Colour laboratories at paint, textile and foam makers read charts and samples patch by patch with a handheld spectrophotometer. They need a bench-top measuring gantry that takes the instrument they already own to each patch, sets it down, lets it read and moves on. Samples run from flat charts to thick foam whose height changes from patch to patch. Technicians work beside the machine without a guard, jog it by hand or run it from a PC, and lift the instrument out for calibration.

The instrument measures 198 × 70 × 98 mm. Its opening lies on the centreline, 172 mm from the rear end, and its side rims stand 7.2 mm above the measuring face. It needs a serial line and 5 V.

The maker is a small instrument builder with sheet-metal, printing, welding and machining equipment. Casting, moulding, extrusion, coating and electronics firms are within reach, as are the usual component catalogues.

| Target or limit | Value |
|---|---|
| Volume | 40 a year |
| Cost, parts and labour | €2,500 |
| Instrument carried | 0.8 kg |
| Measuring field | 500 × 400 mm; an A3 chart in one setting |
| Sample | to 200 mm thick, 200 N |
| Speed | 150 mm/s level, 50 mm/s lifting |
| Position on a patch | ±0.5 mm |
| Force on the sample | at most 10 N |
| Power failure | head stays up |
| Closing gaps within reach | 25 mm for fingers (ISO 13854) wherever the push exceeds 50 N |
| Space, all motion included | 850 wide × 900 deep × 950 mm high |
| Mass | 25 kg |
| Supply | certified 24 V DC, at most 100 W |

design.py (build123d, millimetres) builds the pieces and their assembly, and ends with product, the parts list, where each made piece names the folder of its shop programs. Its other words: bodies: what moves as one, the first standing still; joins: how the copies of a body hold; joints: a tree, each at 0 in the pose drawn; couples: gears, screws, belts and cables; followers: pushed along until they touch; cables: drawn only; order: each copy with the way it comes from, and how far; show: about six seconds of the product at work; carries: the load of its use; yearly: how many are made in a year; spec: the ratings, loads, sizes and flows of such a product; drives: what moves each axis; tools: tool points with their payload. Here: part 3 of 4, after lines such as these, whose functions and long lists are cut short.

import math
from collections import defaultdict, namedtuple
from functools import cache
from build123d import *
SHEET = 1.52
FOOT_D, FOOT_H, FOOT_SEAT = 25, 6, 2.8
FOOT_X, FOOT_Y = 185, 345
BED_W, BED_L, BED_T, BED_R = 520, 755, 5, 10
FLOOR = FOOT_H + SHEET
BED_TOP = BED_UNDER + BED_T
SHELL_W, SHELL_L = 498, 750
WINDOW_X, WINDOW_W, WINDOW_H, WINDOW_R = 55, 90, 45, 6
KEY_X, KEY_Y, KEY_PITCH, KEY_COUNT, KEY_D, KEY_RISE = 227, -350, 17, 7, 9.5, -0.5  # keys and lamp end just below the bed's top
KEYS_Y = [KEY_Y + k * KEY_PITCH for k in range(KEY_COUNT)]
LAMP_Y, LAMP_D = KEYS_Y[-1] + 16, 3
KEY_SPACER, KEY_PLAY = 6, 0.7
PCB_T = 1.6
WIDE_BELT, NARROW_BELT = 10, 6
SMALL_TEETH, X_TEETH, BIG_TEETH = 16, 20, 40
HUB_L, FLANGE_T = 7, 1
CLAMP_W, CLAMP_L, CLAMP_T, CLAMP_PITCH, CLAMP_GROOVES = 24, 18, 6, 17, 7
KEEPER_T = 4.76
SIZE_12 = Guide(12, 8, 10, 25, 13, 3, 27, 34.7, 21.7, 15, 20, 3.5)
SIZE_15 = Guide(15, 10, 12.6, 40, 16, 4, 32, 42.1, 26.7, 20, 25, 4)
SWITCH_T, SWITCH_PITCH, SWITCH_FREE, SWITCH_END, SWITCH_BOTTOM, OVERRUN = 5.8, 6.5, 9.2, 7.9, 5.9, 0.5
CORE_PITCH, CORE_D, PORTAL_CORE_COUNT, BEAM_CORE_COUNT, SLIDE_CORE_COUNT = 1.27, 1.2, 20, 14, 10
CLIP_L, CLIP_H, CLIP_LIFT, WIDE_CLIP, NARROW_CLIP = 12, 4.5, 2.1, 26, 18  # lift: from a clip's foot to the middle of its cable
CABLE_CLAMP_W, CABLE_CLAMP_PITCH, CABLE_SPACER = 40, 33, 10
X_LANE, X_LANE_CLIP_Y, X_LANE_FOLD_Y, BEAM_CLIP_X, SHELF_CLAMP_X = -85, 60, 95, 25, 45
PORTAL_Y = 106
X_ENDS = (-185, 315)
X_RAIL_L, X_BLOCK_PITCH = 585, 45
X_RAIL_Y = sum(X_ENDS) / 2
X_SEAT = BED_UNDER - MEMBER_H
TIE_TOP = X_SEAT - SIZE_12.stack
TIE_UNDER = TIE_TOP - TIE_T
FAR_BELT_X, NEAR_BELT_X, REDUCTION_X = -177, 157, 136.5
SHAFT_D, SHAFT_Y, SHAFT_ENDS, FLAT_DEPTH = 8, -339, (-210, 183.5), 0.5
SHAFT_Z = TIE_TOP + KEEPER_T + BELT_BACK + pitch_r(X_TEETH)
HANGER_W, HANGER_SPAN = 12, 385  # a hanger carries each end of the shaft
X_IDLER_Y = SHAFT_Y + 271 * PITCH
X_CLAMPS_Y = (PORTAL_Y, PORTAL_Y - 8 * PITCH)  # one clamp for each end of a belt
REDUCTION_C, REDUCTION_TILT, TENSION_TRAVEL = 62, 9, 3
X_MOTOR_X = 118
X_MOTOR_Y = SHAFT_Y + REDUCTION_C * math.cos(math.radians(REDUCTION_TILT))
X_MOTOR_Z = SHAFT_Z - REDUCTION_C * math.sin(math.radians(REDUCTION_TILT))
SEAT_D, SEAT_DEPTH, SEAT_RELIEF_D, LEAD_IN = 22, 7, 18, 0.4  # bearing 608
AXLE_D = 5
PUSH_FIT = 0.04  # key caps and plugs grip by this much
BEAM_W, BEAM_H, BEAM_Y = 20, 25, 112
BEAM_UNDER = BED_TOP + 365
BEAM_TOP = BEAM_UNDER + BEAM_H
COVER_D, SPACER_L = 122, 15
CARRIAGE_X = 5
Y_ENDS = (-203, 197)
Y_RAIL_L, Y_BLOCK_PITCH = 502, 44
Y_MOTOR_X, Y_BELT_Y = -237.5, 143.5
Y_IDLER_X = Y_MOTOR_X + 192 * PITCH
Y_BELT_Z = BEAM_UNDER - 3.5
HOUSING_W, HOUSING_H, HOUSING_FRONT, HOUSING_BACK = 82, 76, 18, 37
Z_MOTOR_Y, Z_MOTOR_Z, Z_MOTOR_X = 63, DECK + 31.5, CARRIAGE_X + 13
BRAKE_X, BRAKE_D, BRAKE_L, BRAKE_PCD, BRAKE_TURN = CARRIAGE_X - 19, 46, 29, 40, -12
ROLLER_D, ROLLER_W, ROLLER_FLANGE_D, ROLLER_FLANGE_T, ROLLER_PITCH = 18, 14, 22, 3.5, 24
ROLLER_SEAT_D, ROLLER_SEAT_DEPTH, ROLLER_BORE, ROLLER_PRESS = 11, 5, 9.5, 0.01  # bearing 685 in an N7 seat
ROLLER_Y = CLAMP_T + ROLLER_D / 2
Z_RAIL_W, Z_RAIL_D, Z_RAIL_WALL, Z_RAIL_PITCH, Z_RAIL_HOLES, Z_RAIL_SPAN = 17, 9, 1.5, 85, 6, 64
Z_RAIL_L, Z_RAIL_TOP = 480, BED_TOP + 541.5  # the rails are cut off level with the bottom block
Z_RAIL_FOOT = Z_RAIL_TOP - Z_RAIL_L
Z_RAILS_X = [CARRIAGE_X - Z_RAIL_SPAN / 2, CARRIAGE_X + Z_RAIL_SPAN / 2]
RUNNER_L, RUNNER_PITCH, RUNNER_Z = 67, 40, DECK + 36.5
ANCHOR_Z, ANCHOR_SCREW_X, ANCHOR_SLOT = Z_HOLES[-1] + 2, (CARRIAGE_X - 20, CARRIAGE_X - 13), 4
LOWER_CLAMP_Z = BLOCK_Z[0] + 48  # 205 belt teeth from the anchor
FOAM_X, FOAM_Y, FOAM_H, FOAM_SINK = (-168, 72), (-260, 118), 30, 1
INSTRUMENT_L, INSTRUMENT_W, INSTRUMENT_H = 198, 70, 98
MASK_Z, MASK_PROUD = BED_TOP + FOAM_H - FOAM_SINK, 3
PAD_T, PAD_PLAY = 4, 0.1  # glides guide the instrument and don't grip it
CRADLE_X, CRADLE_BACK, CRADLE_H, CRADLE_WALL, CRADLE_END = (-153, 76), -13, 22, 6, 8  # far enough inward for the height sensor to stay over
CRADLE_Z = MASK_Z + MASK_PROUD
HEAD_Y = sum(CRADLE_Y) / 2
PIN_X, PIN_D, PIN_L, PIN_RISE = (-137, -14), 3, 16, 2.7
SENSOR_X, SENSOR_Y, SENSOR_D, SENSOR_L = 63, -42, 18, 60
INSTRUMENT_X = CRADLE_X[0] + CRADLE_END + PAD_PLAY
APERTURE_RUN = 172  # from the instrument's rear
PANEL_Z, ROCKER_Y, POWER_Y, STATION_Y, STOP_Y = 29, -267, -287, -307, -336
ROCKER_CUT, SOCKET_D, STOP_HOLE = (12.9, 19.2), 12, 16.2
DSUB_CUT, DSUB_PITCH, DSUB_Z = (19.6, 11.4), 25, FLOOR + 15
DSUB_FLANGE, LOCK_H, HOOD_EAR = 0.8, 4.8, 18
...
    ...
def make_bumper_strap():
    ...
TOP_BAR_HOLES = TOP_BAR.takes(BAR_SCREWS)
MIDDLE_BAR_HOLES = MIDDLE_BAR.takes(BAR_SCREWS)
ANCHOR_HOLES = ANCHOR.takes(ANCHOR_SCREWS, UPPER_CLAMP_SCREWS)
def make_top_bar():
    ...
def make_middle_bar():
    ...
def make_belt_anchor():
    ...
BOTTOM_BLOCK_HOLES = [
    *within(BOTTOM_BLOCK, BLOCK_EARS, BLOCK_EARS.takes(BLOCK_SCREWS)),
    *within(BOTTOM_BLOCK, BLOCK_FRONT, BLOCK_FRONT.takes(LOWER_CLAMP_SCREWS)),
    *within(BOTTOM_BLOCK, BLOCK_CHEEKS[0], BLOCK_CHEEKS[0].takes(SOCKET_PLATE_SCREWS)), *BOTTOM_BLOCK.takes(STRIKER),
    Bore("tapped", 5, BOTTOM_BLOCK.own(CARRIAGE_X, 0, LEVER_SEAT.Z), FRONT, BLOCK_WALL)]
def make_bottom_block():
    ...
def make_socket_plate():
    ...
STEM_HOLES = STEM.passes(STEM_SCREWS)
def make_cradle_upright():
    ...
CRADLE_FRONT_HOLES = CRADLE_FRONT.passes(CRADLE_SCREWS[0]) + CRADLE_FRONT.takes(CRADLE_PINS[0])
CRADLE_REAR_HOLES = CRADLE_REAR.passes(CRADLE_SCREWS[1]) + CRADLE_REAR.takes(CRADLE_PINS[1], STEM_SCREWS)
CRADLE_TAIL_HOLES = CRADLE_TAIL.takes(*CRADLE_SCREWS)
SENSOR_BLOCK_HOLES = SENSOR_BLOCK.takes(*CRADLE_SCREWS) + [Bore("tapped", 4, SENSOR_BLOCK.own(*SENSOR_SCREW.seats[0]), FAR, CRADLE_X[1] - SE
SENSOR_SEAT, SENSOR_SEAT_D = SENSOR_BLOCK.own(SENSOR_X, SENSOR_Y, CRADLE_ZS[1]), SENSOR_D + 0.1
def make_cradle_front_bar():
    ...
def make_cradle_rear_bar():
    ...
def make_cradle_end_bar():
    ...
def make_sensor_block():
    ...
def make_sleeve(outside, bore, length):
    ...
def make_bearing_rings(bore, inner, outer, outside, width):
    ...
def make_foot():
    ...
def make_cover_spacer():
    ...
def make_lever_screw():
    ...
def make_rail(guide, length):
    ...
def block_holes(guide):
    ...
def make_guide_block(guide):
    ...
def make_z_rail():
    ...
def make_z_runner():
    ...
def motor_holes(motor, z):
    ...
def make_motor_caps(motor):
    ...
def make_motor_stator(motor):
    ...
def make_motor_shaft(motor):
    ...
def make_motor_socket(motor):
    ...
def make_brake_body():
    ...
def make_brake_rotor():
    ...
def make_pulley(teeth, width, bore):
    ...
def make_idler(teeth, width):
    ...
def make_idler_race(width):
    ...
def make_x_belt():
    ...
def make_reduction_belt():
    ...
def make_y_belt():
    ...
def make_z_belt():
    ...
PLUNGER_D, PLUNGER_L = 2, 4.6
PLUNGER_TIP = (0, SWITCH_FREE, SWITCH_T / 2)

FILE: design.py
def make_home_switch():
    with BuildPart() as case:
        with BuildSketch():
            with Locations((0, 1.75)):
                Rectangle(12.8, 6.5)
            with GridLocations(SWITCH_PITCH, 1, 2, 1):
                Circle(1, mode=Mode.SUBTRACT)
        extrude(amount=SWITCH_T)
        with Locations(*[(x, -3.25, SWITCH_T / 2) for x in (-5.08, 0, 5.08)]):
            Box(0.5, 3.5, 1.2)
        with Locations(facing(PLUNGER_TIP, FRONT)):
            Cylinder(PLUNGER_D / 2 + 0.05, PLUNGER_L + SWITCH_FREE - SWITCH_BOTTOM, align=STANDING, mode=Mode.SUBTRACT)
    return case.part


def make_switch_plunger():
    with BuildPart() as plunger:
        with Locations(facing(PLUNGER_TIP, FRONT)):
            Cylinder(PLUNGER_D / 2, PLUNGER_L, align=STANDING)
        chamfer(plunger.edges().filter_by(GeomType.CIRCLE).sort_by(Axis.Y)[-1], 0.3)
    return plunger.part


PANEL_TAG_L, PANEL_TAG_PITCH, ROCKER_DEEP, SOCKET_DEEP, PANEL_NUT_H = 5, 7, 11, 14, 3


def panel_tags(deep):
    """Two tags behind the part that is being built."""
    with Locations((0, 0, -deep)):
        with GridLocations(PANEL_TAG_PITCH, 1, 2, 1):
            Box(0.8, 2.8, PANEL_TAG_L, align=HANGING)


def make_power_switch():
    width, height = ROCKER_CUT
    with BuildPart() as switch:
        with BuildSketch():
            RectangleRounded(21, 15, 1)
        extrude(amount=2)
        with BuildSketch():
            RectangleRounded(height - 0.3, width - 0.3, 0.5)
        extrude(amount=-ROCKER_DEEP)
        panel_tags(ROCKER_DEEP)
        with BuildSketch(Plane.XZ):  # rocker
            Polygon((-8, 2), (8, 2), (8.3, 5), (0, 2.8), (-8.3, 2.8), align=None)
        extrude(amount=5, both=True)
        for side in (-1, 1):  # snaps
            with BuildSketch(Plane.XZ):
                Polygon((side * (height / 2 - 0.5), -SHEET - 0.08), (side * (height / 2 + 0.6), -SHEET - 0.08), (side * (height / 2 - 0.5), -SHEET - 7), align=None)
            extrude(amount=3, both=True)
    return switch.part


def make_power_socket():
    with BuildPart() as socket:
        Cylinder(6.9, 2, align=STANDING)
        chamfer(socket.edges().group_by(Axis.Z)[-1], 0.5)
        Cylinder(SOCKET_D / 2, SOCKET_DEEP, align=HANGING)
        panel_tags(SOCKET_DEEP)
        with Locations((0, 0, 2)):  # DC plug 5.5 x 2.5
            Cylinder(3.15, 10, align=HANGING, mode=Mode.SUBTRACT)
        with Locations((0, 0, 1)):
            Cylinder(1.25, 9, align=HANGING)
    return socket.part


def make_station_socket():
    with BuildPart() as socket:
        Cylinder(7.5, 1.5, align=STANDING)
        Cylinder(SOCKET_D / 2, 7, align=STANDING)  # GX12, for the plug's ring nut
        Cylinder(SOCKET_D / 2, SOCKET_DEEP, align=HANGING)
        panel_tags(SOCKET_DEEP)
        Cylinder(4.5, 7, align=STANDING, mode=Mode.SUBTRACT)
        with GridLocations(4, 1, 2, 1):
            Cylinder(0.6, 5.5, align=STANDING)
    return socket.part


def make_panel_nut():
    with BuildPart() as nut:
        with BuildSketch(Plane.XY.offset(-SHEET)):
            RegularPolygon(7, 6, major_radius=False)
            Circle(SOCKET_D / 2, mode=Mode.SUBTRACT)
        extrude(amount=-PANEL_NUT_H)
    return nut.part


def make_stop_body():
    with BuildPart() as body:
        Cylinder(10, 5, align=STANDING)
        fillet(body.edges().group_by(Axis.Z)[-1], 1.2)
        Cylinder(8, 9.5, align=HANGING)
        with Locations((0, 0, 5)):
            Cylinder(6.65, 10, mode=Mode.SUBTRACT)
    return body.part


def make_stop_head():
    with BuildPart() as head:
        with Locations((0, 0, 13)):
            Cylinder(15, 14, align=STANDING)
        fillet(head.edges().group_by(Axis.Z)[-1], 7)
        with Locations((0, 0, 13)):
            Cylinder(6.6, 8.8, align=HANGING)
    return head.part


def make_stop_contacts():
    with BuildPart() as contacts:
        with Locations((0, 0, -9.5)):
            Box(20, 20, 6, align=HANGING)
            Box(17.3, 17.8, 18.5, align=HANGING)
        with Locations((0, 0, -28)):
            with GridLocations(8.8, 1, 2, 1):
                Box(2.8, 0.5, 4, align=HANGING)
    return contacts.part


def d_shell(grow):
    with BuildSketch() as shell:
        Trapezoid(16.9 + 2 * grow, 7.9 + 2 * grow, 80)
        fillet(shell.vertices(), 2 + grow)
    return shell.sketch


def make_d_socket():
    with BuildPart() as socket:
        with BuildSketch():
            RectangleRounded(30.8, 12.5, 1)
            with GridLocations(DSUB_PITCH, 1, 2, 1):
                Circle(1.6, mode=Mode.SUBTRACT)
        extrude(amount=DSUB_FLANGE)
        extrude(d_shell(0), amount=6.8)
        extrude(d_shell(0.5), amount=-4.5)
        Box(13, 4.5, 8, align=HANGING)  # solder cups
    return socket.part


def make_d_plug():
    with BuildPart() as plug:
        extrude(Pos(0, 0, 1) * d_shell(0.5), amount=6)
        with BuildSketch(Plane.XZ):
            Polygon((0, DSUB_FLANGE + LOCK_H), (15.5, DSUB_FLANGE + LOCK_H), (15.5, HOOD_EAR), (9, HOOD_EAR), (8, 40), (0, 40), align=None)
            mirror(about=Plane.YZ)
        extrude(amount=7.5, both=True)
        with GridLocations(DSUB_PITCH, 1, 2, 1):
            Cylinder(1.6, HOOD_EAR, align=STANDING, mode=Mode.SUBTRACT)
        extrude(d_shell(-PUSH_FIT / 2), amount=6.8, mode=Mode.SUBTRACT)
    return plug.part


def make_key_switch():
    with BuildPart() as switch:
        Box(6, 6, 3.5, align=STANDING)
        Cylinder(1.75, 5.3, align=STANDING)
        Box(2.4, 2.4, 7.3, align=STANDING)
    return switch.part


def make_key_cap():
    with BuildPart() as cap:
        with Locations((0, 0, 5.3)):
            Cylinder(KEY_D / 2, KEY_SPACER + BED_T + KEY_RISE - 5.3, align=STANDING)
        fillet(cap.edges().group_by(Axis.Z)[-1], 1)
        Box(2.4 - PUSH_FIT, 2.4 - PUSH_FIT, 7.3, align=STANDING, mode=Mode.SUBTRACT)
    return cap.part


def make_lamp():
    with BuildPart() as lamp:
        Cylinder(LAMP_D / 2, KEY_SPACER + BED_T + KEY_RISE, align=STANDING)
        fillet(lamp.edges().group_by(Axis.Z)[-1], 1.4)
        Cylinder(2.2, KEY_SPACER - 0.5, align=STANDING)
    return lamp.part


def make_wire_connector():
    with BuildPart() as connector:
        Box(32, BEAM_W, 11, align=STANDING)
        chamfer(connector.edges().filter_by(Axis.X).group_by(Axis.Z)[-1], 1)
        with Locations((0, 0, 11)):
            Box(14, 5, 2, align=STANDING)  # latch
    return connector.part


def make_cable_clip(cable, width=None):
    with BuildPart() as clip:
        Box(width or cable + 4, CLIP_L, CLIP_H, align=STANDING)
        with Locations((0, 0, CLIP_LIFT)):
            Box(cable + 0.5, CLIP_L, CORE_D + 0.2, mode=Mode.SUBTRACT)
    return clip.part


def make_cable_clamp():
    with BuildPart() as clamp:
        add(make_cable_clip(WIDE_CLIP, CABLE_CLAMP_W))
        with GridLocations(CABLE_CLAMP_PITCH, 1, 2, 1):
            Hole(1.6)
    return clamp.part


# ---------------------------------------------------------------- height sensor, instrument and sample
def make_sensor():
    with BuildPart() as sensor:
        Cylinder(SENSOR_D / 2, SENSOR_L, align=STANDING)
        chamfer(sensor.edges().filter_by(GeomType.CIRCLE), 0.8)
        Cylinder(6.5, SENSOR_L + 5, align=STANDING)
        Cylinder(6, SENSOR_L + 14, align=STANDING)  # M12 socket
        Cylinder(6, 0.5, align=STANDING, mode=Mode.SUBTRACT)
    return sensor.part


def make_sensor_nut():
    with BuildPart() as nut:
        with BuildSketch():
            Circle(7.2)
            with PolarLocations(7.4, 24):
                Circle(0.5, mode=Mode.SUBTRACT)
            Circle(6, mode=Mode.SUBTRACT)
        extrude(amount=12)
    return nut.part


def make_sensor_plug():
    with BuildPart() as plug:
        with BuildSketch(Plane.XZ):
            with BuildLine():
                Polyline((7.5, 23), (7.5, 13), (6.5, 12), (5.9, 12), (5.9, 8), (0, 8), (0, 45), (3.5, 45), (4.5, 44), (4.8, 35))
                Spline((4.8, 35), (7.5, 23), tangents=((0.05, -1), (0, -1)))
            make_face()
        revolve(axis=Axis.Z)
    return plug.part


# The instrument's origin is the middle of its rear lower edge.
SOLE_H = MASK_PROUD + PIN_RISE + PIN_D / 2
CHIN_H, CHIN_TAPER, CHIN_START = 45, 5, 166
LID_Z, LID_R, LID_TIP_Z, BROW_X, BROW_ANGLE = 90, 7.5, 66, 166, 36
SCOOP_Z, SCOOP_END, SCOOP_R, SCOOP_DEPTH = 55, 150, 40, 3
TRIGGER_X, TRIGGER_Z, TRIGGER_D = 121, 67.5, 28
DISPLAY_X, DISPLAY_Y, DISPLAY_SIZE = 97, 6, (90, 29)
FINDER_RUN, FINDER_D = 12, 15
PORTS = [(-17, 52), (3, 46)]  # data and power
BROW = Plane(origin=(BROW_X, 0, INSTRUMENT_H), z_dir=UP.rotate(Axis.Y, BROW_ANGLE), x_dir=NEAR.rotate(Axis.Y, BROW_ANGLE))


def instrument_plan(length):
    with BuildSketch() as plan:
        with BuildLine():
            nose = length - INSTRUMENT_W / 2
            Polyline((nose, -INSTRUMENT_W / 2), (0, -INSTRUMENT_W / 2), (0, INSTRUMENT_W / 2), (nose, INSTRUMENT_W / 2))
            ThreePointArc((nose, INSTRUMENT_W / 2), (length, 0), (nose, -INSTRUMENT_W / 2))
        make_face()
    return plan.sketch


@cache
def instrument_skin():
    with BuildPart() as skin:
        extrude(Pos(0, 0, CHIN_H) * instrument_plan(INSTRUMENT_L), amount=INSTRUMENT_H - CHIN_H, dir=UP)
        split(bisect_by=BROW, keep=Keep.BOTTOM)
        fillet([edge for edge in skin.edges() if edge.bounding_box().min.Z > CHIN_H + 1], LID_R)
        loft([Pos(0, 0, SOLE_H) * instrument_plan(INSTRUMENT_L - CHIN_TAPER), Pos(0, 0, CHIN_H) * instrument_plan(INSTRUMENT_L)], ruled=True)
    return skin.part


def instrument_zone(lid):
    """What belongs to the dark lid, or to the dark chin, seen from the side."""
    with BuildPart() as zone:
        with BuildSketch(Plane.XZ):
            with BuildLine():
                if lid:
                    Polyline((INSTRUMENT_L + 1, LID_TIP_Z), (INSTRUMENT_L + 1, INSTRUMENT_H + 1), (-1, INSTRUMENT_H + 1), (-1, LID_Z), (BROW_X - 2, LID_Z), close=True)
                else:
                    Polyline((INSTRUMENT_L + 1, CHIN_H - 0.5), (INSTRUMENT_L + 1, 0), (CHIN_START - 9, 0))
                    ThreePointArc((CHIN_START - 9, 0), (CHIN_START + 1, CRADLE_H), (INSTRUMENT_L + 1, CHIN_H - 0.5))
            make_face()
        extrude(amount=INSTRUMENT_W, both=True)
    return zone.part


def make_instrument_body():
    with BuildPart() as body:
        add(instrument_skin())
        add([instrument_zone(True), instrument_zone(False)], mode=Mode.SUBTRACT)
        with BuildSketch():
            with Locations((70, 0)):
                RectangleRounded(130, 50, 5)
        extrude(amount=SOLE_H)
        for y in both(0, INSTRUMENT_W + 2 * (SCOOP_R - SCOOP_DEPTH)):  # finger scoops
            with BuildSketch(Plane.XY.offset(SCOOP_Z)):
                with Locations((SCOOP_END / 2 - 25, y)):
                    SlotCenterToCenter(SCOOP_END + 50, 2 * SCOOP_R)
                    Rectangle(4 * SCOOP_END, SCOOP_R, align=(Align.CENTER, Align.MIN if y > 0 else Align.MAX), mode=Mode.INTERSECT)
            revolve(axis=Axis((0, y, SCOOP_Z), NEAR), mode=Mode.SUBTRACT)
        with Locations(facing((TRIGGER_X, -INSTRUMENT_W / 2 - 0.3, TRIGGER_Z), REAR)):
            Cylinder(TRIGGER_D / 2, 5, align=STANDING)
            Cylinder(TRIGGER_D / 2 - 2, 2, align=STANDING, mode=Mode.SUBTRACT)
        with Locations(facing((0, *PORTS[0]), NEAR)):
            Box(11.7, 8, 10, align=STANDING, mode=Mode.SUBTRACT)
        with Locations(facing((0, *PORTS[1]), NEAR)):
            Cylinder(2.75, 10, align=STANDING, mode=Mode.SUBTRACT)
        with Locations((INSTRUMENT_L, 0, (CHIN_H + LID_TIP_Z) / 2)):  # seam of the two shells
            Box(1, 0.4, 28, mode=Mode.SUBTRACT)
    return body.part


def make_instrument_lid():
    with BuildPart() as lid:
        add(instrument_skin() & instrument_zone(True))
        with BuildSketch(Plane.XY.offset(INSTRUMENT_H)):
            with Locations((DISPLAY_X, DISPLAY_Y)):
                RectangleRounded(*DISPLAY_SIZE, 1.5)
            with Locations((148, -21)):
                RectangleRounded(13, 5, 1)  # aperture selector
        extrude(amount=-2.5, mode=Mode.SUBTRACT)
        with Locations((148, -21, INSTRUMENT_H - 2.5)):
            Box(4, 4, 3.5, align=STANDING)
        with Locations(*[(x, y, INSTRUMENT_H - 1.4) for x, y in ((11, -23), (11, 23), (155, 23))]):
            Sphere(2.4)  # pips
        with BuildSketch(BROW):  # sunk panel round the finder and its shutter lever
            with Locations((1, 0)):
                Ellipse(30, 25)
                Rectangle(INSTRUMENT_W, INSTRUMENT_W, align=(Align.MIN, Align.CENTER), mode=Mode.INTERSECT)
            with Locations((FINDER_RUN - 1, -14)):
                SlotOverall(16, 5, mode=Mode.SUBTRACT)
        extrude(amount=-1, mode=Mode.SUBTRACT)
        with Locations(BROW.location * Pos(FINDER_RUN, 3, -0.5)):
            Cone(FINDER_D / 2 + 0.5, FINDER_D / 2 + 4, 1.8, align=HANGING, mode=Mode.SUBTRACT)
            Cylinder(FINDER_D / 2, 3.5, align=HANGING, mode=Mode.SUBTRACT)
    return lid.part


def make_instrument_chin():
    with BuildPart() as chin:
        add(instrument_skin() & instrument_zone(False))
        with Locations((APERTURE_RUN, 0, 0)):
            Cylinder(15, SOLE_H, align=STANDING)  # target mask
            Cylinder(4, SOLE_H, align=STANDING, mode=Mode.SUBTRACT)
    return chin.part


def make_instrument_display():
    with BuildPart() as display:
        with BuildSketch():
            RectangleRounded(*DISPLAY_SIZE, 1.5)
        extrude(amount=1)
    return display.part


def make_instrument_finder():
    with BuildPart() as finder:
        Cylinder(FINDER_D / 2, 1.5, align=STANDING)
    return finder.part


def make_instrument_trigger():
    with BuildPart() as trigger:
        Cylinder(TRIGGER_D / 2 - 2.4, 2, align=STANDING)
        Cylinder(8.5, 3.8, align=STANDING)
        fillet(trigger.edges().group_by(Axis.Z)[-1], 1.5)
    return trigger.part


def make_data_plug():
    with BuildPart() as plug:
        Box(11.7 + PUSH_FIT, 8 + PUSH_FIT, 10, align=HANGING)
        with BuildSketch():
            RectangleRounded(13, 11, 2)
        with BuildSketch(Plane.XY.offset(14)):
            RectangleRounded(12, 10, 2)
        with BuildSketch(Plane.XY.offset(27)):
            RectangleRounded(7, 7, 2)
        loft(ruled=True)
        with BuildSketch(Plane.YZ):  # ribs of the bend relief
            for k in range(4):
                with Locations(*[(side * (5.3 - 0.3 * k), 16.5 + 2.6 * k) for side in (-1, 1)]):
                    Rectangle(3.6, 1)
        extrude(amount=7, both=True, mode=Mode.SUBTRACT)
    return plug.part


def make_power_plug():
    with BuildPart() as plug:
        Cylinder((5.5 + PUSH_FIT) / 2, 9.5, align=HANGING)
        Cylinder(4.5, 15, align=STANDING)
        with Locations((0, 0, 15)):
            Cone(4.5, 2.8, 10, align=STANDING)
    return plug.part


def make_cradle_pad():
    with BuildPart() as pad:
        Box(18, 12, PAD_T, align=STANDING)
        chamfer(pad.edges().group_by(Axis.Z)[-1], 2)
    return pad.part


FOAM = Block(FOAM_X, FOAM_Y, (BED_TOP, BED_TOP + FOAM_H))


def make_foam_sample():
    with BuildPart() as foam:
        Box(*FOAM.size, align=CORNER)
    return foam.part


# ---------------------------------------------------------------- places of the bought parts
BEARING_608, BEARING_685 = (SHAFT_D, 12.5, 12.9, SEAT_D, SEAT_DEPTH), (AXLE_D, 6.9, 7.3, ROLLER_SEAT_D, ROLLER_SEAT_DEPTH)
TO_X_MOTOR = REAR.rotate(Axis.X, -REDUCTION_TILT)
X_MOTOR_FACE = (X_MOTOR_X, X_MOTOR_Y, X_MOTOR_Z)
Y_MOTOR_FACE = (Y_MOTOR_X, Y_BELT_Y, Y_MOTOR_BRACKET.z[1])
Z_MOTOR_FACE = (Z_MOTOR_X, Z_MOTOR_Y, Z_MOTOR_Z)
X_MOTOR_AT, Y_MOTOR_AT, Z_MOTOR_AT = facing(X_MOTOR_FACE, NEAR, UP), facing(Y_MOTOR_FACE, DOWN, FAR), facing(Z_MOTOR_FACE, FAR, DOWN)
SHAFT_BEARINGS_AT = [facing((HANGER.x[1], SHAFT_Y, SHAFT_Z), FAR), facing((X_MOTOR_X, SHAFT_Y, SHAFT_Z), NEAR), facing((HANGER.x[1] + HANGER_SPAN, SHAFT_Y, SHAFT_Z), FAR)]
COLLARS_AT = [facing((HANGER.x[1], SHAFT_Y, SHAFT_Z), NEAR, REAR), facing((X_MOTOR_X, SHAFT_Y, SHAFT_Z), FAR, FRONT)]
X_IDLERS_AT = [facing((x, X_IDLER_Y, SHAFT_Z), NEAR, REAR) for x in X_BELTS_X]
Y_IDLER_AT = Pos(Y_IDLER_X, Y_BELT_Y, Y_BELT_Z)
ROLLER_ENDS = [(Vector(CARRIAGE_X, ROLLER_Y, z) + way * ROLLER_W / 2, way) for z in ROLLERS_Z for way in (FAR, NEAR)]
CLAMPS_AT = [*[facing((x, y, TIE_TOP + KEEPER_T), DOWN) for y in X_CLAMPS_Y for x in X_BELTS_X],
             facing((CARRIAGE_X, Y_BELT_BACK, Y_BELT_Z), FRONT, UP), facing((CARRIAGE_X, CLAMP_T, LOWER_CLAMP_Z), REAR)]
KEEPERS_AT = [*[Pos(x, y, TIE_TOP) for y in X_CLAMPS_Y for x in X_BELTS_X], *[facing((CARRIAGE_X, CLAMP_T, z), REAR) for z in (LOWER_CLAMP_Z, ANCHOR_Z)]]
SWITCHES_AT = [facing(X_SWITCH, NEAR, DOWN), facing(Y_SWITCH, DOWN, REAR), facing(Z_SWITCH, FAR, REAR)]
ROCKER_AT, POWER_AT, STATION_AT, STOP_AT = [facing((-SHELL_W / 2, y, PANEL_Z), FAR, UP) for y in (ROCKER_Y, POWER_Y, STATION_Y, STOP_Y)]  # the plugs stay 35 clear of the far leg
D_SOCKETS_AT = [*[facing((x, SHELL_L / 2, DSUB_Z), REAR) for x in (-WINDOW_X, WINDOW_X)], facing((SOCKET_PLATE.x[0], SOCKET_Y, SOCKET_Z), FAR, UP)]
CONNECTOR_AT = Pos(-184, BEAM_Y, BEAM_TOP)
CLIPS_AT = [facing((-150, PORTAL_Y, TIE_UNDER), DOWN, REAR), *[facing((-LEG_OUT, PORTAL_Y, BED_TOP + up), FAR) for up in (20, 335)], Pos(X_LANE, X_LANE_CLIP_Y, FLOOR)]
BEAM_CLIP_AT = facing((BEAM_CLIP_X, BEAM_Y, BEAM_TOP), UP, REAR)
CABLE_CLAMPS_AT = [Pos(X_LANE, PORTAL_Y, TIE_TOP + CABLE_SPACER), facing((SHELF_CLAMP_X, BEAM_Y, SHELF_TOP), UP, REAR)]  # the moving ends of the two loops
INSTRUMENT_AT = Pos(INSTRUMENT_X, HEAD_Y, MASK_Z)
DATA_PLUG_AT, POWER_PLUG_AT = [INSTRUMENT_AT * facing((0, *port), FAR) for port in PORTS]
SENSOR_PLUG_AT = Pos(SENSOR_X, SENSOR_Y, SENSOR_FOOT + SENSOR_L + 6)
PADS_AT = [facing((x, y, CRADLE_Z + 13), way) for y, way in zip(CRADLE_INSIDE, (REAR, FRONT)) for x in (-120, -40)]

def copies(name):
    part = STANDARD_PARTS[name][1]()
    return [place * part for place in STANDARD_PLACES[name]]


if __name__ == "__main__":
    foot_block, collar, fork, cheek = make_foot_block(), make_shaft_collar(), make_idler_fork(), make_cover_cheek()
    clamp, keeper, roller, bush, hanger = make_belt_clamp(), make_belt_keeper(), make_z_roller(), make_roller_bush(), make_shaft_hanger()
    x_rail, x_block, y_block = make_rail(SIZE_12, X_RAIL_L), make_guide_block(SIZE_12), make_guide_block(SIZE_15)
    z_rail, z_runner, x_belt = make_z_rail(), make_z_runner(), make_x_belt()
    x_pulley, x_idler, x_race = make_pulley(X_TEETH, WIDE_BELT, SHAFT_D), make_idler(X_TEETH, WIDE_BELT), make_idler_race(WIDE_BELT)
    small_pulley = make_pulley(SMALL_TEETH, NARROW_BELT, NEMA_17.shaft)
    inner_608, outer_608 = make_bearing_rings(*BEARING_608)
    inner_685, outer_685 = make_bearing_rings(*BEARING_685)
    cable_clamp, cable_spacer = make_cable_clamp(), make_sleeve(6, 3.2, CABLE_SPACER)
    key_spacer, junction_spacer = make_sleeve(6, 3.2, KEY_SPACER), make_sleeve(6, 3.2, JUNCTION_SPACER)
    switch, plunger, key_switch, key_cap = make_home_switch(), make_switch_plunger(), make_key_switch(), make_key_cap()
    foot, cover_spacer, d_socket, clip, pad = make_foot(), make_cover_spacer(), make_d_socket(), make_cable_clip(WIDE_CLIP), make_cradle_pad()
    assembly = Compound(children=[
        SHELL_AT * make_base_shell(),  # Base shell-1
        BED.at * make_bed(),  # Bed-1
        FAR_MEMBER.at * make_far_side_member(),  # Far side member-1
        NEAR_MEMBER.at * make_near_side_member(),  # Near side member-1
        FRONT_CROSS.at * make_front_cross_member(),  # Front cross member-1
        REAR_CROSS.at * make_rear_cross_member(),  # Rear cross member-1
        *[Rot(0, 0, turn) * Pos(x, 0, 0) * FOOT_BLOCK.at * foot_block for turn in (180, 0) for x in (0, -2 * FOOT_X)],  # Foot block
        *[Pos(x, 0, 0) * HANGER.at * hanger for x in (0, HANGER_SPAN)],  # Shaft hanger
        X_MOTOR_PLATE.at * make_x_motor_plate(),  # X motor plate-1
        Pos(SHAFT_ENDS[0], SHAFT_Y, SHAFT_Z) * make_cross_shaft(),  # Cross shaft-1
        *[place * collar for place in COLLARS_AT],  # Shaft collar
        *[Pos(x - NEAR_BELT_X, 0, 0) * FORK.at * fork for x in X_BELTS_X],  # Idler fork
        CONTROLLER.at * make_controller_board(),  # Controller board-1
        KEY_BOARD.at * make_key_board(),  # Key board-1
        TIE.at * make_tie(),  # Tie-1
        FAR_ARM.at * make_far_arm(),  # Far arm-1
        NEAR_ARM.at * make_near_arm(),  # Near arm-1
        FAR_UPRIGHT.at * make_far_upright(),  # Far upright-1
        NEAR_UPRIGHT.at * make_near_upright(),  # Near upright-1
        BEAM.at * make_beam(),  # Beam-1
        Y_MOTOR_BRACKET.at * make_y_motor_bracket(),  # Y motor bracket-1
        Y_IDLER_BRACKET.at * make_y_idler_bracket(),  # Y idler bracket-1
        SWITCH_BLOCK.at * make_switch_block(),  # Switch block-1
        COVER_AT * make_cover_wrap(),  # Cover wrap-1
        *[COVER_AT * Pos(0, y, 0) * Rot(90, 0, 0) * cheek for y in (-WRAP_D / 2, COVER_D / 2)],  # Cover cheek
        *[place * clamp for place in CLAMPS_AT],  # Belt clamp
        *[place * keeper for place in KEEPERS_AT],  # Belt keeper
        CARRIAGE_BASE.at * make_carriage_base(),  # Carriage base-1
        HOUSING.at * make_z_housing(),  # Z housing-1
        Z_MOTOR_PLATE.at * make_z_motor_plate(),  # Z motor plate-1
        BRAKE_PLATE.at * make_brake_plate(),  # Brake plate-1
        BELT_POST.at * make_belt_post(),  # Belt post-1
        *[facing((CARRIAGE_X, ROLLER_Y, z), NEAR) * roller for z in ROLLERS_Z],  # Z roller
        *[facing(end, way) * bush for end, way in ROLLER_ENDS],  # Roller bush
        CABLE_ARM.at * make_cable_arm(),  # Cable arm-1
        BUMPER_STRAP.at * make_bumper_strap(),  # Bumper strap-1
        JUNCTION.at * make_junction_board(),  # Junction board-1
        TOP_BAR.at * make_top_bar(),  # Top bar-1
        MIDDLE_BAR.at * make_middle_bar(),  # Middle bar-1
        ANCHOR.at * make_belt_anchor(),  # Belt anchor-1
        BOTTOM_BLOCK.at * make_bottom_block(),  # Bottom block-1
        SOCKET_PLATE.at * make_socket_plate(),  # Socket plate-1
        STEM.at * make_cradle_upright(),  # Cradle upright-1
        CRADLE_FRONT.at * make_cradle_front_bar(),  # Cradle front bar-1
        CRADLE_REAR.at * make_cradle_rear_bar(),  # Cradle rear bar-1
        CRADLE_TAIL.at * make_cradle_end_bar(),  # Cradle end bar-1
        SENSOR_BLOCK.at * make_sensor_block(),  # Sensor block-1
        *[facing((x, X_RAIL_Y, X_SEAT), DOWN, REAR) * x_rail for x in X_RAILS_X],  # X rail
        *[facing((x, y, X_SEAT), DOWN, REAR) * x_block for x, y in X_BLOCKS],  # X block
        facing((0, BEAM_Y, BEAM_UNDER), DOWN) * make_rail(SIZE_15, Y_RAIL_L),  # Y rail-1
        *[facing((x, BEAM_Y, BEAM_UNDER), DOWN) * y_block for x in Y_BLOCKS_X],  # Y block
        *[Pos(x, 0, Z_RAIL_FOOT) * z_rail for x in Z_RAILS_X],  # Z rail
        *[Pos(x, 0, RUNNER_Z) * z_runner for x in Z_RAILS_X],  # Z runner
        X_MOTOR_AT * make_motor_caps(NEMA_23),  # X motor caps-1
        X_MOTOR_AT * make_motor_stator(NEMA_23),  # X motor stator-1
        X_MOTOR_AT * make_motor_socket(NEMA_23),  # X motor socket-1
        facing(X_MOTOR_FACE, NEAR, TO_X_MOTOR) * make_motor_shaft(NEMA_23),  # X motor shaft-1
        Y_MOTOR_AT * make_motor_caps(NEMA_17),  # Y motor caps-1
        Y_MOTOR_AT * make_motor_stator(NEMA_17),  # Y motor stator-1
        Y_MOTOR_AT * make_motor_socket(NEMA_17),  # Y motor socket-1
        Y_MOTOR_AT * make_motor_shaft(NEMA_17),  # Y motor shaft-1
        Z_MOTOR_AT * make_motor_caps(NEMA_17_LONG),  # Z motor caps-1
        Z_MOTOR_AT * make_motor_stator(NEMA_17_LONG),  # Z motor stator-1
        Z_MOTOR_AT * make_motor_socket(NEMA_17_LONG),  # Z motor socket-1
        facing(Z_MOTOR_FACE, FAR, FRONT) * make_motor_shaft(NEMA_17_LONG),  # Z motor shaft-1
        facing((BRAKE_X, Z_MOTOR_Y, Z_MOTOR_Z), FAR, DOWN.rotate(Axis.X, BRAKE_TURN)) * make_brake_body(),  # Brake body-1
        facing((BRAKE_X, Z_MOTOR_Y, Z_MOTOR_Z), FAR, FRONT) * make_brake_rotor(),  # Brake rotor-1
        facing((FAR_PULLEY_X, SHAFT_Y, SHAFT_Z), NEAR, REAR) * x_pulley,  # X pulley-1
        facing((NEAR_PULLEY_X, SHAFT_Y, SHAFT_Z), FAR, FRONT) * x_pulley,  # X pulley-2
        facing(X_MOTOR_PULLEY, NEAR, TO_X_MOTOR) * x_pulley,  # X pulley-3
        facing((BIG_PULLEY_X, SHAFT_Y, SHAFT_Z), FAR, FRONT) * make_pulley(BIG_TEETH, WIDE_BELT, SHAFT_D),  # Big pulley-1
        *[place * small_pulley for place in (Pos(Y_MOTOR_PULLEY), facing(Z_MOTOR_PULLEY, NEAR, REAR))],  # Small pulley
        *[place * x_idler for place in X_IDLERS_AT],  # X idler
        *[place * x_race for place in X_IDLERS_AT],  # X idler race
        Y_IDLER_AT * make_idler(SMALL_TEETH, NARROW_BELT),  # Y idler-1
        Y_IDLER_AT * make_idler_race(NARROW_BELT),  # Y idler race-1
        *[facing((x, SHAFT_Y, SHAFT_Z), NEAR, REAR) * x_belt for x in X_BELTS_X],  # X belt
        facing((REDUCTION_X, SHAFT_Y, SHAFT_Z), NEAR, TO_X_MOTOR) * make_reduction_belt(),  # Reduction belt-1
        Pos(Y_MOTOR_X, Y_BELT_Y, Y_BELT_Z) * make_y_belt(),  # Y belt-1
        facing((CARRIAGE_X, Z_MOTOR_Y, Z_MOTOR_Z), NEAR, REAR) * make_z_belt(),  # Z belt-1
        *[place * inner_608 for place in SHAFT_BEARINGS_AT],  # Shaft bearing inner ring
        *[place * outer_608 for place in SHAFT_BEARINGS_AT],  # Shaft bearing outer ring
        *[facing(end, -way) * inner_685 for end, way in ROLLER_ENDS],  # Roller bearing inner ring
        *[facing(end, -way) * outer_685 for end, way in ROLLER_ENDS],  # Roller bearing outer ring
        *[place * switch for place in SWITCHES_AT],  # Home switch
        *[place * plunger for place in SWITCHES_AT],  # Switch plunger
        ROCKER_AT * make_power_switch(),  # Power switch-1
        POWER_AT * make_power_socket(),  # Power socket-1
        POWER_AT * make_panel_nut(),  # Power socket nut-1
        STATION_AT * make_station_socket(),  # Station socket-1
        STATION_AT * make_panel_nut(),  # Station socket nut-1
        STOP_AT * make_stop_body(),  # Stop button body-1
        STOP_AT * make_stop_head(),  # Stop button head-1
        STOP_AT * Pos(0, 0, -SHEET - 4) * make_sleeve(20, 16, 4),  # Stop button nut-1
        STOP_AT * make_stop_contacts(),  # Stop button contacts-1
        *[place * d_socket for place in D_SOCKETS_AT],  # D socket
        D_SOCKETS_AT[2] * make_d_plug(),  # D plug-1
        *[Pos(KEY_X, y, KEY_BOARD.z[1]) * key_switch for y in KEYS_Y],  # Key switch
        *[Pos(KEY_X, y, KEY_BOARD.z[1]) * key_cap for y in KEYS_Y],  # Key cap
        Pos(KEY_X, LAMP_Y, KEY_BOARD.z[1]) * make_lamp(),  # Lamp-1
        *[Pos(seat) * key_spacer for seat in KEY_SCREWS.along(BED_T + KEY_SPACER)],  # Key spacer
        *[Pos(seat) * junction_spacer for seat in JUNCTION_SCREWS.along(PCB_T + JUNCTION_SPACER)],  # Junction spacer
        CONNECTOR_AT * make_wire_connector(),  # Wire connector-1
        *[place * clip for place in CLIPS_AT],  # Cable clip
        BEAM_CLIP_AT * make_cable_clip(NARROW_CLIP),  # Beam clip-1
        *[place * cable_clamp for place in CABLE_CLAMPS_AT],  # Cable clamp
        *[Pos(seat) * cable_spacer for seat in X_CABLE_SCREWS.along(CLIP_H + CABLE_SPACER)],  # Cable spacer
        *[Pos(x, y, 0) * foot for x, y in FEET],  # Foot
        *[facing((-LEG_OUT, y, z), FAR) * cover_spacer for y, z in COVER_POINTS],  # Cover spacer
        facing(LEVER_SEAT, FRONT, FAR) * make_lever_screw(),  # Lever screw-1
        *[place * pad for place in PADS_AT],  # Cradle pad
        Pos(SENSOR_X, SENSOR_Y, SENSOR_FOOT) * make_sensor(),  # Height sensor-1
        SENSOR_PLUG_AT * make_sensor_nut(),  # Sensor plug nut-1
        SENSOR_PLUG_AT * make_sensor_plug(),  # Sensor plug-1
        INSTRUMENT_AT * make_instrument_body(),  # Instrument body-1
        INSTRUMENT_AT * make_instrument_lid(),  # Instrument lid-1
        INSTRUMENT_AT * make_instrument_chin(),  # Instrument chin-1
        INSTRUMENT_AT * Pos(DISPLAY_X, DISPLAY_Y, INSTRUMENT_H - 2.5) * make_instrument_display(),  # Instrument display-1
        INSTRUMENT_AT * BROW.location * Pos(FINDER_RUN, 3, -4) * make_instrument_finder(),  # Instrument finder-1
        INSTRUMENT_AT * facing((TRIGGER_X, 1.7 - INSTRUMENT_W / 2, TRIGGER_Z), FRONT) * make_instrument_trigger(),  # Instrument trigger-1
        DATA_PLUG_AT * make_data_plug(),  # Data plug-1
        POWER_PLUG_AT * make_power_plug(),  # Power plug-1
        FOAM.at * make_foam_sample(),  # Foam sample-1
        *copies("Bumper"),  # Bumper
        *copies("Button screw M3x5"),  # Button screw M3x5
        *copies("Button screw M3x6"),  # Button screw M3x6
        *copies("Button screw M3x8"),  # Button screw M3x8
        *copies("Button screw M3x10"),  # Button screw M3x10
        *copies("Button screw M4x6"),  # Button screw M4x6
        *copies("Button screw M4x10"),  # Button screw M4x10
        *copies("Button screw M4x12"),  # Button screw M4x12
        *copies("Cap screw M1.6x10"),  # Cap screw M1.6x10
        *copies("Cap screw M2.5x10"),  # Cap screw M2.5x10
        *copies("Cap screw M3x6"),  # Cap screw M3x6
        *copies("Cap screw M3x8"),  # Cap screw M3x8
        *copies("Cap screw M3x10"),  # Cap screw M3x10
        *copies("Cap screw M3x12"),  # Cap screw M3x12
        *copies("Cap screw M3x16"),  # Cap screw M3x16
        *copies("Cap screw M3x20"),  # Cap screw M3x20
        *copies("Cap screw M3x35"),  # Cap screw M3x35
        *copies("Cap screw M4x14"),  # Cap screw M4x14
        *copies("Cap screw M4x16"),  # Cap screw M4x16
        *copies("Cap screw M4x20"),  # Cap screw M4x20
        *copies("Cap screw M4x35"),  # Cap screw M4x35
        *copies("Cap screw M4x40"),  # Cap screw M4x40
        *copies("Cap screw M5x20"),  # Cap screw M5x20
        *copies("Cap screw M5x30"),  # Cap screw M5x30
        *copies("Countersunk screw M3x8"),  # Countersunk screw M3x8
        *copies("Countersunk screw M3x10"),  # Countersunk screw M3x10
        *copies("Countersunk screw M3x12"),  # Countersunk screw M3x12
        *copies("Countersunk screw M3x16"),  # Countersunk screw M3x16
        *copies("Countersunk screw M3x25"),  # Countersunk screw M3x25
        *copies("Countersunk screw M4x12"),  # Countersunk screw M4x12
        *copies("Countersunk screw M4x16"),  # Countersunk screw M4x16
        *copies("Countersunk screw M4x20"),  # Countersunk screw M4x20
        *copies("Dowel 3x10"),  # Dowel 3x10
        *copies("Dowel 3x16"),  # Dowel 3x16
        *copies("Dowel 3x30"),  # Dowel 3x30
        *copies("Dowel 5x26"),  # Dowel 5x26
        *copies("Hexagon screw M5x10"),  # Hexagon screw M5x10
        *copies("Nut M3"),  # Nut M3
        *copies("Nut M4"),  # Nut M4
        *copies("Screw lock"),  # Screw lock
        *copies("Set screw M3x5"),  # Set screw M3x5
        *copies("Set screw M4x4"),  # Set screw M4x4
        *copies("Standoff"),  # Standoff
        *copies("Tall bumper"),  # Tall bumper
        *copies("Washer M3"),  # Washer M3
        *copies("Washer M4"),  # Washer M4
    ])


# ---------------------------------------------------------------- pieces
BAR, SHEET_ALLOY = "aluminium 6061-T6", "aluminium 5052-H32"
BLACK, BRIGHT, WHITE = "#141414 anodised", "aluminium", "#eef1f0 paint"


def made(material, finish, *names):
    return {name: {"folder": name.lower().replace(" ", "_"), "material": material, "finish": finish} for name in names}


def bought(what, material, finish, grams, **more):
    return {"bought": what, "material": material, "finish": finish, "grams": grams, **more}


def thread(male, d, start, way, length, pitch=None):
    return {"male": male, "d": d, "pitch": pitch or THREAD_PITCH[d], "from": list(start), "to": list(Vector(start) + way * length)}


def motor_pieces(axis, motor, what, grams):
    holes = [] if motor.head else [thread(False, motor.hole, at, way, motor.deep) for z, way in ((0, DOWN), (-motor.length, UP)) for at in motor_holes(motor, z)]
    return {f"{axis} motor caps": bought(what, "die-cast aluminium", BRIGHT, grams[0], threads=holes),
            f"{axis} motor stator": bought(what, "laminated steel", "black paint", grams[1]),
            f"{axis} motor shaft": bought(what, "stainless steel 303", "ground steel", grams[2]),
            f"{axis} motor socket": bought(what, "PA6", "white plastic", 0.7)}


def guide_pieces(axis, guide, length, rail_grams, block_grams):
    what = f"profile rail and carriages, miniature {guide.width}, {length} long"
    return {f"{axis} rail": bought(what, "bearing steel", "ground steel", rail_grams),
            f"{axis} block": bought(what, "bearing steel", "ground steel", block_grams, threads=[thread(False, 3, at, DOWN, guide.deep) for at in block_holes(guide)])}


def pulley_piece(teeth, width, bore, grams):
    return bought(f"timing pulley T2.5, {teeth} teeth, {width} mm belt, bore {bore}", BAR, BRIGHT, grams, threads=[thread(False, 3, (0, bore / 2, HUB_L / 2), REAR, 5.5)])


def idler_pieces(axis, teeth, width, grams):
    what = f"toothed idler T2.5 on ball bearings, {teeth} teeth, {width} mm belt, bore {AXLE_D}"
    return {f"{axis} idler": bought(what, BAR, BRIGHT, grams), f"{axis} idler race": bought(what, "bearing steel", "steel", 1.5)}


def belt_piece(width, how, grams):
    return bought(f"timing belt T2.5, {width} wide, steel cords, {how}", "polyurethane rubber", "#e6e3da plastic", grams, flexible=True)


Z_GUIDE = f"channel rail with ball runner, {Z_RAIL_W} x {Z_RAIL_D}, {Z_RAIL_L} long"
BRAKE = "spring-applied brake 0.5 N m, 24 V 7 W, 46 x 25 on a 4 mm steel friction flange with spigot 16, hub bored 5"
HOME_SWITCH = "sealed long-stroke subminiature microswitch with plunger, 13 x 6, overtravel 2.5, 30 V 0.1 A"
POWER_SOCKET = "two-pole DC power jack for a panel, plug 5.5 x 2.5, neck M12, 24 V 5 A"
STATION_SOCKET = "GX aviation connector, 12 mm panel socket, 2 pins, 5 A"
STOP = "emergency stop switch, mushroom 30, for a 16 mm hole, 1 NC, 24 V 3 A"
SENSOR_PLUG = "moulded M12 sensor plug, 4 pins"
INSTRUMENT = "handheld sphere spectrophotometer, 5 V 2 A, RS-232"
PIECES = {
    **made(BAR, BLACK, "Bed", "Far upright", "Near upright", "Beam", "Near arm", "Far arm", "Y idler bracket", "Switch block", "Carriage base", "Z housing",
           "Z motor plate", "Brake plate", "Belt post", "Top bar", "Middle bar", "Bottom block", "Cradle upright", "Cradle front bar", "Cradle rear bar",
           "Cradle end bar", "Sensor block"),
    **made(BAR, BRIGHT, "Far side member", "Near side member", "Front cross member", "Rear cross member", "Foot block", "Shaft hanger", "X motor plate",
           "Idler fork", "Tie", "Belt clamp", "Belt keeper", "Belt anchor", "Z roller"),
    **made(SHEET_ALLOY, WHITE, "Base shell", "Cover wrap", "Cover cheek"),
    **made(SHEET_ALLOY, BLACK, "Y motor bracket", "Cable arm", "Socket plate"),
    **made(SHEET_ALLOY, BRIGHT, "Bumper strap"),
    **made("stainless steel 303", "stainless steel", "Cross shaft", "Shaft collar", "Roller bush"),
    **made("FR4", "green plastic", "Controller board", "Key board", "Junction board"),
    **guide_pieces("X", SIZE_12, X_RAIL_L, 380, 34),
    **guide_pieces("Y", SIZE_15, Y_RAIL_L, 532, 59),
    "Z rail": bought(Z_GUIDE, "hardened steel", "steel", 179),
    "Z runner": bought(Z_GUIDE, "hardened steel", "steel", 85, threads=[thread(False, 3, (0, HOUSING_FRONT, z), FRONT, 7) for z in both(0, RUNNER_PITCH)]),
    **motor_pieces("X", NEMA_23, "NEMA stepper motor 23, 56 x 56, D shaft 8 for 100 N radial, 1.2 N m, 2.8 A", (106, 585, 9)),
    **motor_pieces("Y", NEMA_17, "NEMA stepper motor 17, 42 x 40, D shaft 5 for 75 N radial, 0.42 N m, 1.7 A", (53, 223, 4)),
    **motor_pieces("Z", NEMA_17_LONG, "NEMA stepper motor 17, 42 x 40, D shaft 5 x 45 for 75 N radial, 0.42 N m, 1.7 A", (60, 216, 7)),
    "Brake body": bought(BRAKE, "mild steel S235", "zinc steel", 225),
    "Brake rotor": bought(BRAKE, "steel hub, aluminium disc with linings", "black linings", 13),
    "X pulley": pulley_piece(X_TEETH, WIDE_BELT, SHAFT_D, 9),
    "Big pulley": pulley_piece(BIG_TEETH, WIDE_BELT, SHAFT_D, 30),
    "Small pulley": pulley_piece(SMALL_TEETH, NARROW_BELT, NEMA_17.shaft, 6),
    **idler_pieces("X", X_TEETH, WIDE_BELT, 5),
    **idler_pieces("Y", SMALL_TEETH, NARROW_BELT, 3),
    "X belt": belt_piece(WIDE_BELT, "open length of 561 teeth", 20),
    "Reduction belt": belt_piece(WIDE_BELT, "endless, 80 teeth", 3),
    "Y belt": belt_piece(NARROW_BELT, "endless, 400 teeth", 9),
    "Z belt": belt_piece(NARROW_BELT, "open length", 5),
    **{f"Shaft bearing {ring} ring": {"bought": "BEARING 608"} for ring in ("inner", "outer")},
    **{f"Roller bearing {ring} ring": {"bought": "BEARING 685"} for ring in ("inner", "outer")},
    "Home switch": bought(HOME_SWITCH, "PBT", "black plastic", 0.5),
    "Switch plunger": bought(HOME_SWITCH, "acetal (POM)", "grey plastic", 0.02),
    "Power switch": bought("snap-in rocker switch 21 x 15, on-off, 24 V 10 A, for 1.5 mm sheet", "PA6", "black plastic", 4),
    "Power socket": bought(POWER_SOCKET, "PA6", "black plastic", 2.6, threads=[thread(True, SOCKET_D, (0, 0, 0), DOWN, SOCKET_DEEP, 1)]),
    "Power socket nut": bought(POWER_SOCKET, "nickel-plated brass", "nickel", 1.5, threads=[thread(False, SOCKET_D, (0, 0, -SHEET), DOWN, PANEL_NUT_H, 1)]),
    "Station socket": bought(STATION_SOCKET, "nickel-plated zinc and PBT", "nickel", 6, threads=[thread(True, SOCKET_D, (0, 0, 0), DOWN, SOCKET_DEEP, 0.75)]),
    "Station socket nut": bought(STATION_SOCKET, "nickel-plated brass", "nickel", 1.5, threads=[thread(False, SOCKET_D, (0, 0, -SHEET), DOWN, PANEL_NUT_H, 0.75)]),
    "Stop button body": bought(STOP, "PA6", "yellow plastic", 5, threads=[thread(True, 16, (0, 0, -0.5), DOWN, 9, 1)]),
    "Stop button head": bought(STOP, "PA6", "red plastic", 6),
    "Stop button nut": bought(STOP, "PA6", "grey plastic", 0.6, threads=[thread(False, 16, (0, 0, 0), UP, 4, 1)]),
    "Stop button contacts": bought(STOP, "PA6", "grey plastic", 5),
    "D socket": bought("D-sub 9 panel socket, solder cups", "tinned steel and PBT", "tin", 6),
    "D plug": bought("D-sub 9 plug with hood", "ABS", "grey plastic", 18),
    "Key switch": bought("tactile key switch 6 x 6 with square stem, 12 V 50 mA", "PA6", "black plastic", 0.3),
    "Key cap": bought(f"round cap {KEY_D}, for a 2.4 square stem", "ABS", "#55585c plastic", 0.6),
    "Lamp": bought("LED 3 mm green, 10 mA, on a spacer", "epoxy", "#5fdc3c plastic", 0.2),
    "Key spacer": bought(f"round spacer M3 x {KEY_SPACER}, bore 3.2, outside 6, nylon", "PA6", "white plastic", 0.14),
    "Junction spacer": bought(f"round spacer M3 x {JUNCTION_SPACER}, bore 3.2, outside 6, nylon", "PA6", "black plastic", 0.12),
    "Wire connector": bought("wire-to-wire connector, 20 poles, 3 A, on a self-adhesive foot", "PA6", "black plastic", 7),
    "Cable clip": bought(f"self-adhesive clip for {WIDE_CLIP} mm flat cable", "PA6", "grey plastic", 1),
    "Beam clip": bought(f"self-adhesive clip for {NARROW_CLIP} mm flat cable", "PA6", "black plastic", 0.8),
    "Cable clamp": bought(f"screw-on clamp for flat cable to {WIDE_CLIP} mm, two M3 holes", "PA6", "grey plastic", 1.8),
    "Cable spacer": bought(f"round spacer M3 x {CABLE_SPACER}, bore 3.2, outside 6, aluminium", "aluminium", BRIGHT, 0.55),
    "Foot": bought(f"rubber foot {FOOT_D} x {FOOT_H} with steel washer, screw hole M4", "rubber", "black rubber", 4),
    "Cover spacer": bought(f"brass hexagon spacer M3 x {SPACER_L}, with a 6 mm stud", "brass", "brass", 3.3,
                           threads=[thread(True, 3, (0, 0, 0), DOWN, 6), thread(False, 3, (0, 0, SPACER_L), DOWN, 7)]),
    "Lever screw": bought("tommy screw M5 x 12 with fixed lever", "mild steel S235", "blackened steel", 14, threads=[thread(True, 5, (0, 0, 0), DOWN, 12)]),

    "Cradle pad": bought(f"self-adhesive glide 18 x 12 x {PAD_T}, ABS with a low-friction facing", "ABS", "black plastic", 0.9),
    "Height sensor": bought("optical proximity sensor with background suppression, barrel 18, range 1 to 30, set to 10 +-0.5, 24 V 30 mA, PNP switching output", "nickel-plated brass", "nickel", 55, threads=[thread(True, 12, (0, 0, SENSOR_L + 14), DOWN, 8, 1)]),
    "Sensor plug nut": bought(SENSOR_PLUG, "nickel-plated brass", "nickel", 5, threads=[thread(False, 12, (0, 0, 0), UP, 8, 1)]),
    "Sensor plug": bought(SENSOR_PLUG, "TPU", "#f07d1a plastic", 6),
    "Instrument body": bought(INSTRUMENT, "ABS", "#d6d4cf plastic", 660),
    "Instrument lid": bought(INSTRUMENT, "ABS", "#74726f plastic", 62),
    "Instrument chin": bought(INSTRUMENT, "ABS", "#74726f plastic", 40),
    "Instrument display": bought(INSTRUMENT, "glass", "#4a4438 plastic", 6),
    "Instrument finder": bought(INSTRUMENT, "glass", "black plastic", 0.6),
    "Instrument trigger": bought(INSTRUMENT, "ABS", "#c9c6c0 plastic", 1.3),
    "Data plug": bought("moulded 8-pin data plug", "PVC", "#aeaaa4 plastic", 5),
    "Power plug": bought("DC plug 5.5 x 2.1", "PVC", "black plastic", 3),
    "Foam sample": bought("polyurethane foam sample", "foam", "#7b726c foam", 82, prop=True),
    **{name: {"bought": standard, **({"finish": "blackened steel"} if name.split()[0] in ("Countersunk", "Button", "Set") else {})} for name, (standard, _) in STANDARD_PARTS.items()}}
PIECES["Screw lock"].update(material="nickel-plated brass", finish="nickel", grams=0.9, threads=[thread(True, 3, (0, 0, 0), DOWN, 6), thread(False, 3, (0, 0, LOCK_H), DOWN, 4.2)])


# ---------------------------------------------------------------- what moves together, and what holds it
def each(name, *numbers):
    return [f"{name}-{number}" for number in numbers]


def names(*items):
    """Names of copies: a piece's name stands for its first copy."""
    found = []
    for item in items:
        found += item.names if isinstance(item, Parts) else names(*item) if isinstance(item, list) else [item if item.rpartition("-")[2].isdigit() else f"{item}-1"]
    return found


def motor(axis):
    return names(*[f"{axis} motor {part}" for part in ("caps", "stator", "socket", "shaft")])


def bearing(name, number):
    return [f"{name} bearing {ring} ring-{number}" for ring in ("inner", "outer")]


def home_switch(number):
    return [f"Home switch-{number}", f"Switch plunger-{number}"]


FOUR, KEYS = range(1, 5), range(1, KEY_COUNT + 1)
INSTRUMENT_PARTS = names(*[f"Instrument {part}" for part in ("body", "lid", "chin", "display", "finder", "trigger")])
BODIES = {
    "base": names("Base shell"),
    "portal": names("Tie", each("X block", *FOUR), TIE_SCREWS, each("Belt clamp", *FOUR), each("Belt keeper", *FOUR), X_CLAMP_SCREWS, "Far arm", "Near arm", FAR_ARM_SCREWS,
                    RISER_SCREWS, "Far upright", "Near upright", FAR_LEG_SCREWS, NEAR_LEG_SCREWS, FAR_LEG_DOWELS, NEAR_LEG_DOWELS, "Beam", BEAM_SCREWS, "Y rail", Y_RAIL_SCREWS,
                    "Y motor bracket", motor("Y")[:3], Y_MOTOR_SCREWS, Y_BRACKET_SCREWS, Y_BRACKET_WASHERS, "Y idler bracket", "Y idler race", Y_IDLER_SCREW, Y_IDLER_BRACKET_SCREWS,
                    "Y belt", "Switch block", SWITCH_BLOCK_SCREWS, "Home switch-2", Y_SWITCH_SCREWS, "Cover wrap", each("Cover cheek", 1, 2), each("Cover spacer", *FOUR),
                    NEAR_COVER_SCREWS, FAR_COVER_SCREWS, "Wire connector", each("Cable clip", 1, 2, 3), "Beam clip", "Cable clamp-1", each("Cable spacer", 1, 2), X_CABLE_SCREWS,
                    DATUM_PINS, RISER_DOWELS, FAR_ARM_DOWELS, Y_HOME_BUMPER),
    "carriage": names("Carriage base", each("Y block", 1, 2), CARRIAGE_SCREWS, "Z housing", HOUSING_SCREWS, "Z motor plate", "Brake plate", SIDE_PLATE_SCREWS, "Belt post", POST_SCREWS,
                      "Belt clamp-5", Y_CLAMP_SCREWS, each("Z runner", 1, 2), RUNNER_SCREWS, ROLLER_PINS, each("Roller bush", *FOUR), each("Roller bearing inner ring", *FOUR),
                      "Z belt", "Home switch-3", Z_SWITCH_SCREWS, motor("Z")[:3], Z_MOTOR_SCREWS, "Brake body", BRAKE_SCREWS, "Cable arm", CABLE_ARM_SCREWS, "Bumper strap", STRAP_SCREWS,
                      Y_NEAR_BUMPER, "Junction board", each("Junction spacer", 1, 2), JUNCTION_SCREWS, SIDE_PLATE_DOWELS, "Cable clamp-2", Y_CABLE_SCREWS),
    "slide": names(each("Z rail", 1, 2), "Top bar", "Middle bar", BAR_SCREWS, "Belt anchor", ANCHOR_SCREWS, "Belt clamp-6", each("Belt keeper", 5, 6), UPPER_CLAMP_SCREWS,
                   LOWER_CLAMP_SCREWS, "Bottom block", BLOCK_SCREWS, STRIKER, Z_HOME_BUMPER, "Socket plate", SOCKET_PLATE_SCREWS, "D socket-3", SOCKET_LOCKS, SOCKET_NUTS, "D plug", PLUG_SCREWS,
                   "Cradle upright", "Lever screw", STEM_SCREWS, "Cradle front bar", "Cradle rear bar", "Cradle end bar", "Sensor block", CRADLE_SCREWS, CRADLE_PINS, each("Cradle pad", *FOUR),
                   "Height sensor", SENSOR_SCREW, "Sensor plug nut", "Sensor plug", INSTRUMENT_PARTS, "Data plug", "Power plug"),
    "cross shaft": names("Cross shaft", each("Shaft collar", 1, 2), each("X pulley", 1, 2), "Big pulley", SHAFT_SET_SCREWS, each("Shaft bearing inner ring", 1, 2, 3)),
    "X rotor": names("X motor shaft", "X pulley-3", X_SET_SCREW),
    "far idler": names("X idler-1"),
    "near idler": names("X idler-2"),
    "Y rotor": names("Y motor shaft", "Small pulley-1", Y_SET_SCREW),
    "Y idler": names("Y idler"),
    "Z rotor": names("Z motor shaft", "Small pulley-2", Z_SET_SCREW, "Brake rotor"),
    "lower roller": names("Z roller-1", each("Roller bearing outer ring", 1, 2)),
    "upper roller": names("Z roller-2", each("Roller bearing outer ring", 3, 4)),
    **{f"{axis} switch": [f"Switch plunger-{k + 1}"] for k, axis in enumerate("XYZ")}}


def joined(how, piece, *others):
    return [[*names(piece), other, how] for other in names(*others)]


JOINS = [
    *joined("press", "Base shell", STANDOFFS), *joined("snap", "Base shell", "Power switch"),
    *joined("press", "Shaft hanger", "Shaft bearing outer ring-1"), *joined("press", "X motor plate", "Shaft bearing outer ring-2"),
    *joined("press", "Shaft hanger-2", "Shaft bearing outer ring-3"), *joined("press", "Tie", DATUM_PINS, RISER_DOWELS, FAR_ARM_DOWELS), *joined("press", "Carriage base", SIDE_PLATE_DOWELS),
    *joined("press", "Cross shaft", each("Shaft bearing inner ring", 1, 2, 3)),  # a push fit on the ground shaft, whose collars sit between the first two; drawn size on size
    *[join for k in (1, 2) for join in joined("press", FORK_PINS.names[k - 1], f"Idler fork-{k}", f"X idler race-{k}")],
    *joined("press", "Far arm", FAR_LEG_DOWELS), *joined("press", "Near arm", NEAR_LEG_DOWELS), *joined("weld", "Cover wrap", each("Cover cheek", 1, 2)),
    *[join for k in (1, 2) for join in joined("press", f"Z roller-{k}", each("Roller bearing outer ring", 2 * k - 1, 2 * k))],
    *joined("press", "Z housing", ROLLER_PINS), *[[f"Roller bush-{k}", f"Roller bearing inner ring-{k}", "press"] for k in FOUR],
    *joined("press", "Cradle front bar", CRADLE_PINS[0]), *joined("press", "Cradle rear bar", CRADLE_PINS[1]),
    *joined("solder", "Key board", each("Key switch", *KEYS), "Lamp"), *[[f"Key switch-{k}", f"Key cap-{k}", "press"] for k in KEYS],
    *joined("glue", "Rear cross member", X_REAR_BUMPERS), *joined("glue", "Bumper strap", Y_NEAR_BUMPER), *joined("glue", "Beam", "Wire connector", "Beam clip"),
    *joined("glue", "X motor plate", X_HOME_BUMPER), *joined("glue", "Switch block", Y_HOME_BUMPER), *joined("glue", "Bottom block", Z_HOME_BUMPER),
    *joined("glue", "Tie", "Cable clip-1"), *joined("glue", "Far upright", each("Cable clip", 2, 3)), *joined("glue", "Base shell", "Cable clip-4"),
    *joined("glue", "Cradle front bar", each("Cradle pad", 1, 2)), *joined("glue", "Cradle rear bar", each("Cradle pad", 3, 4)),
    *joined("press", "D socket-3", "D plug"), *joined("press", "Instrument body", "Data plug", "Power plug"),  # plugs, held by their contacts and pulled by hand
    *joined("rests", "Instrument body", CRADLE_PINS), *joined("rests", "Foam sample", "Bed")]


def on(place, *point):
    return (place * Pos(*point)).position


def hinge(body, carrier, point, axis):
    return {"name": body, "type": "hinge", "on": carrier, "moves": body, "at": list(point), "axis": list(axis)}


X_RANGE, Y_RANGE = [end - PORTAL_Y for end in X_ENDS], [end - CARRIAGE_X for end in Y_ENDS]
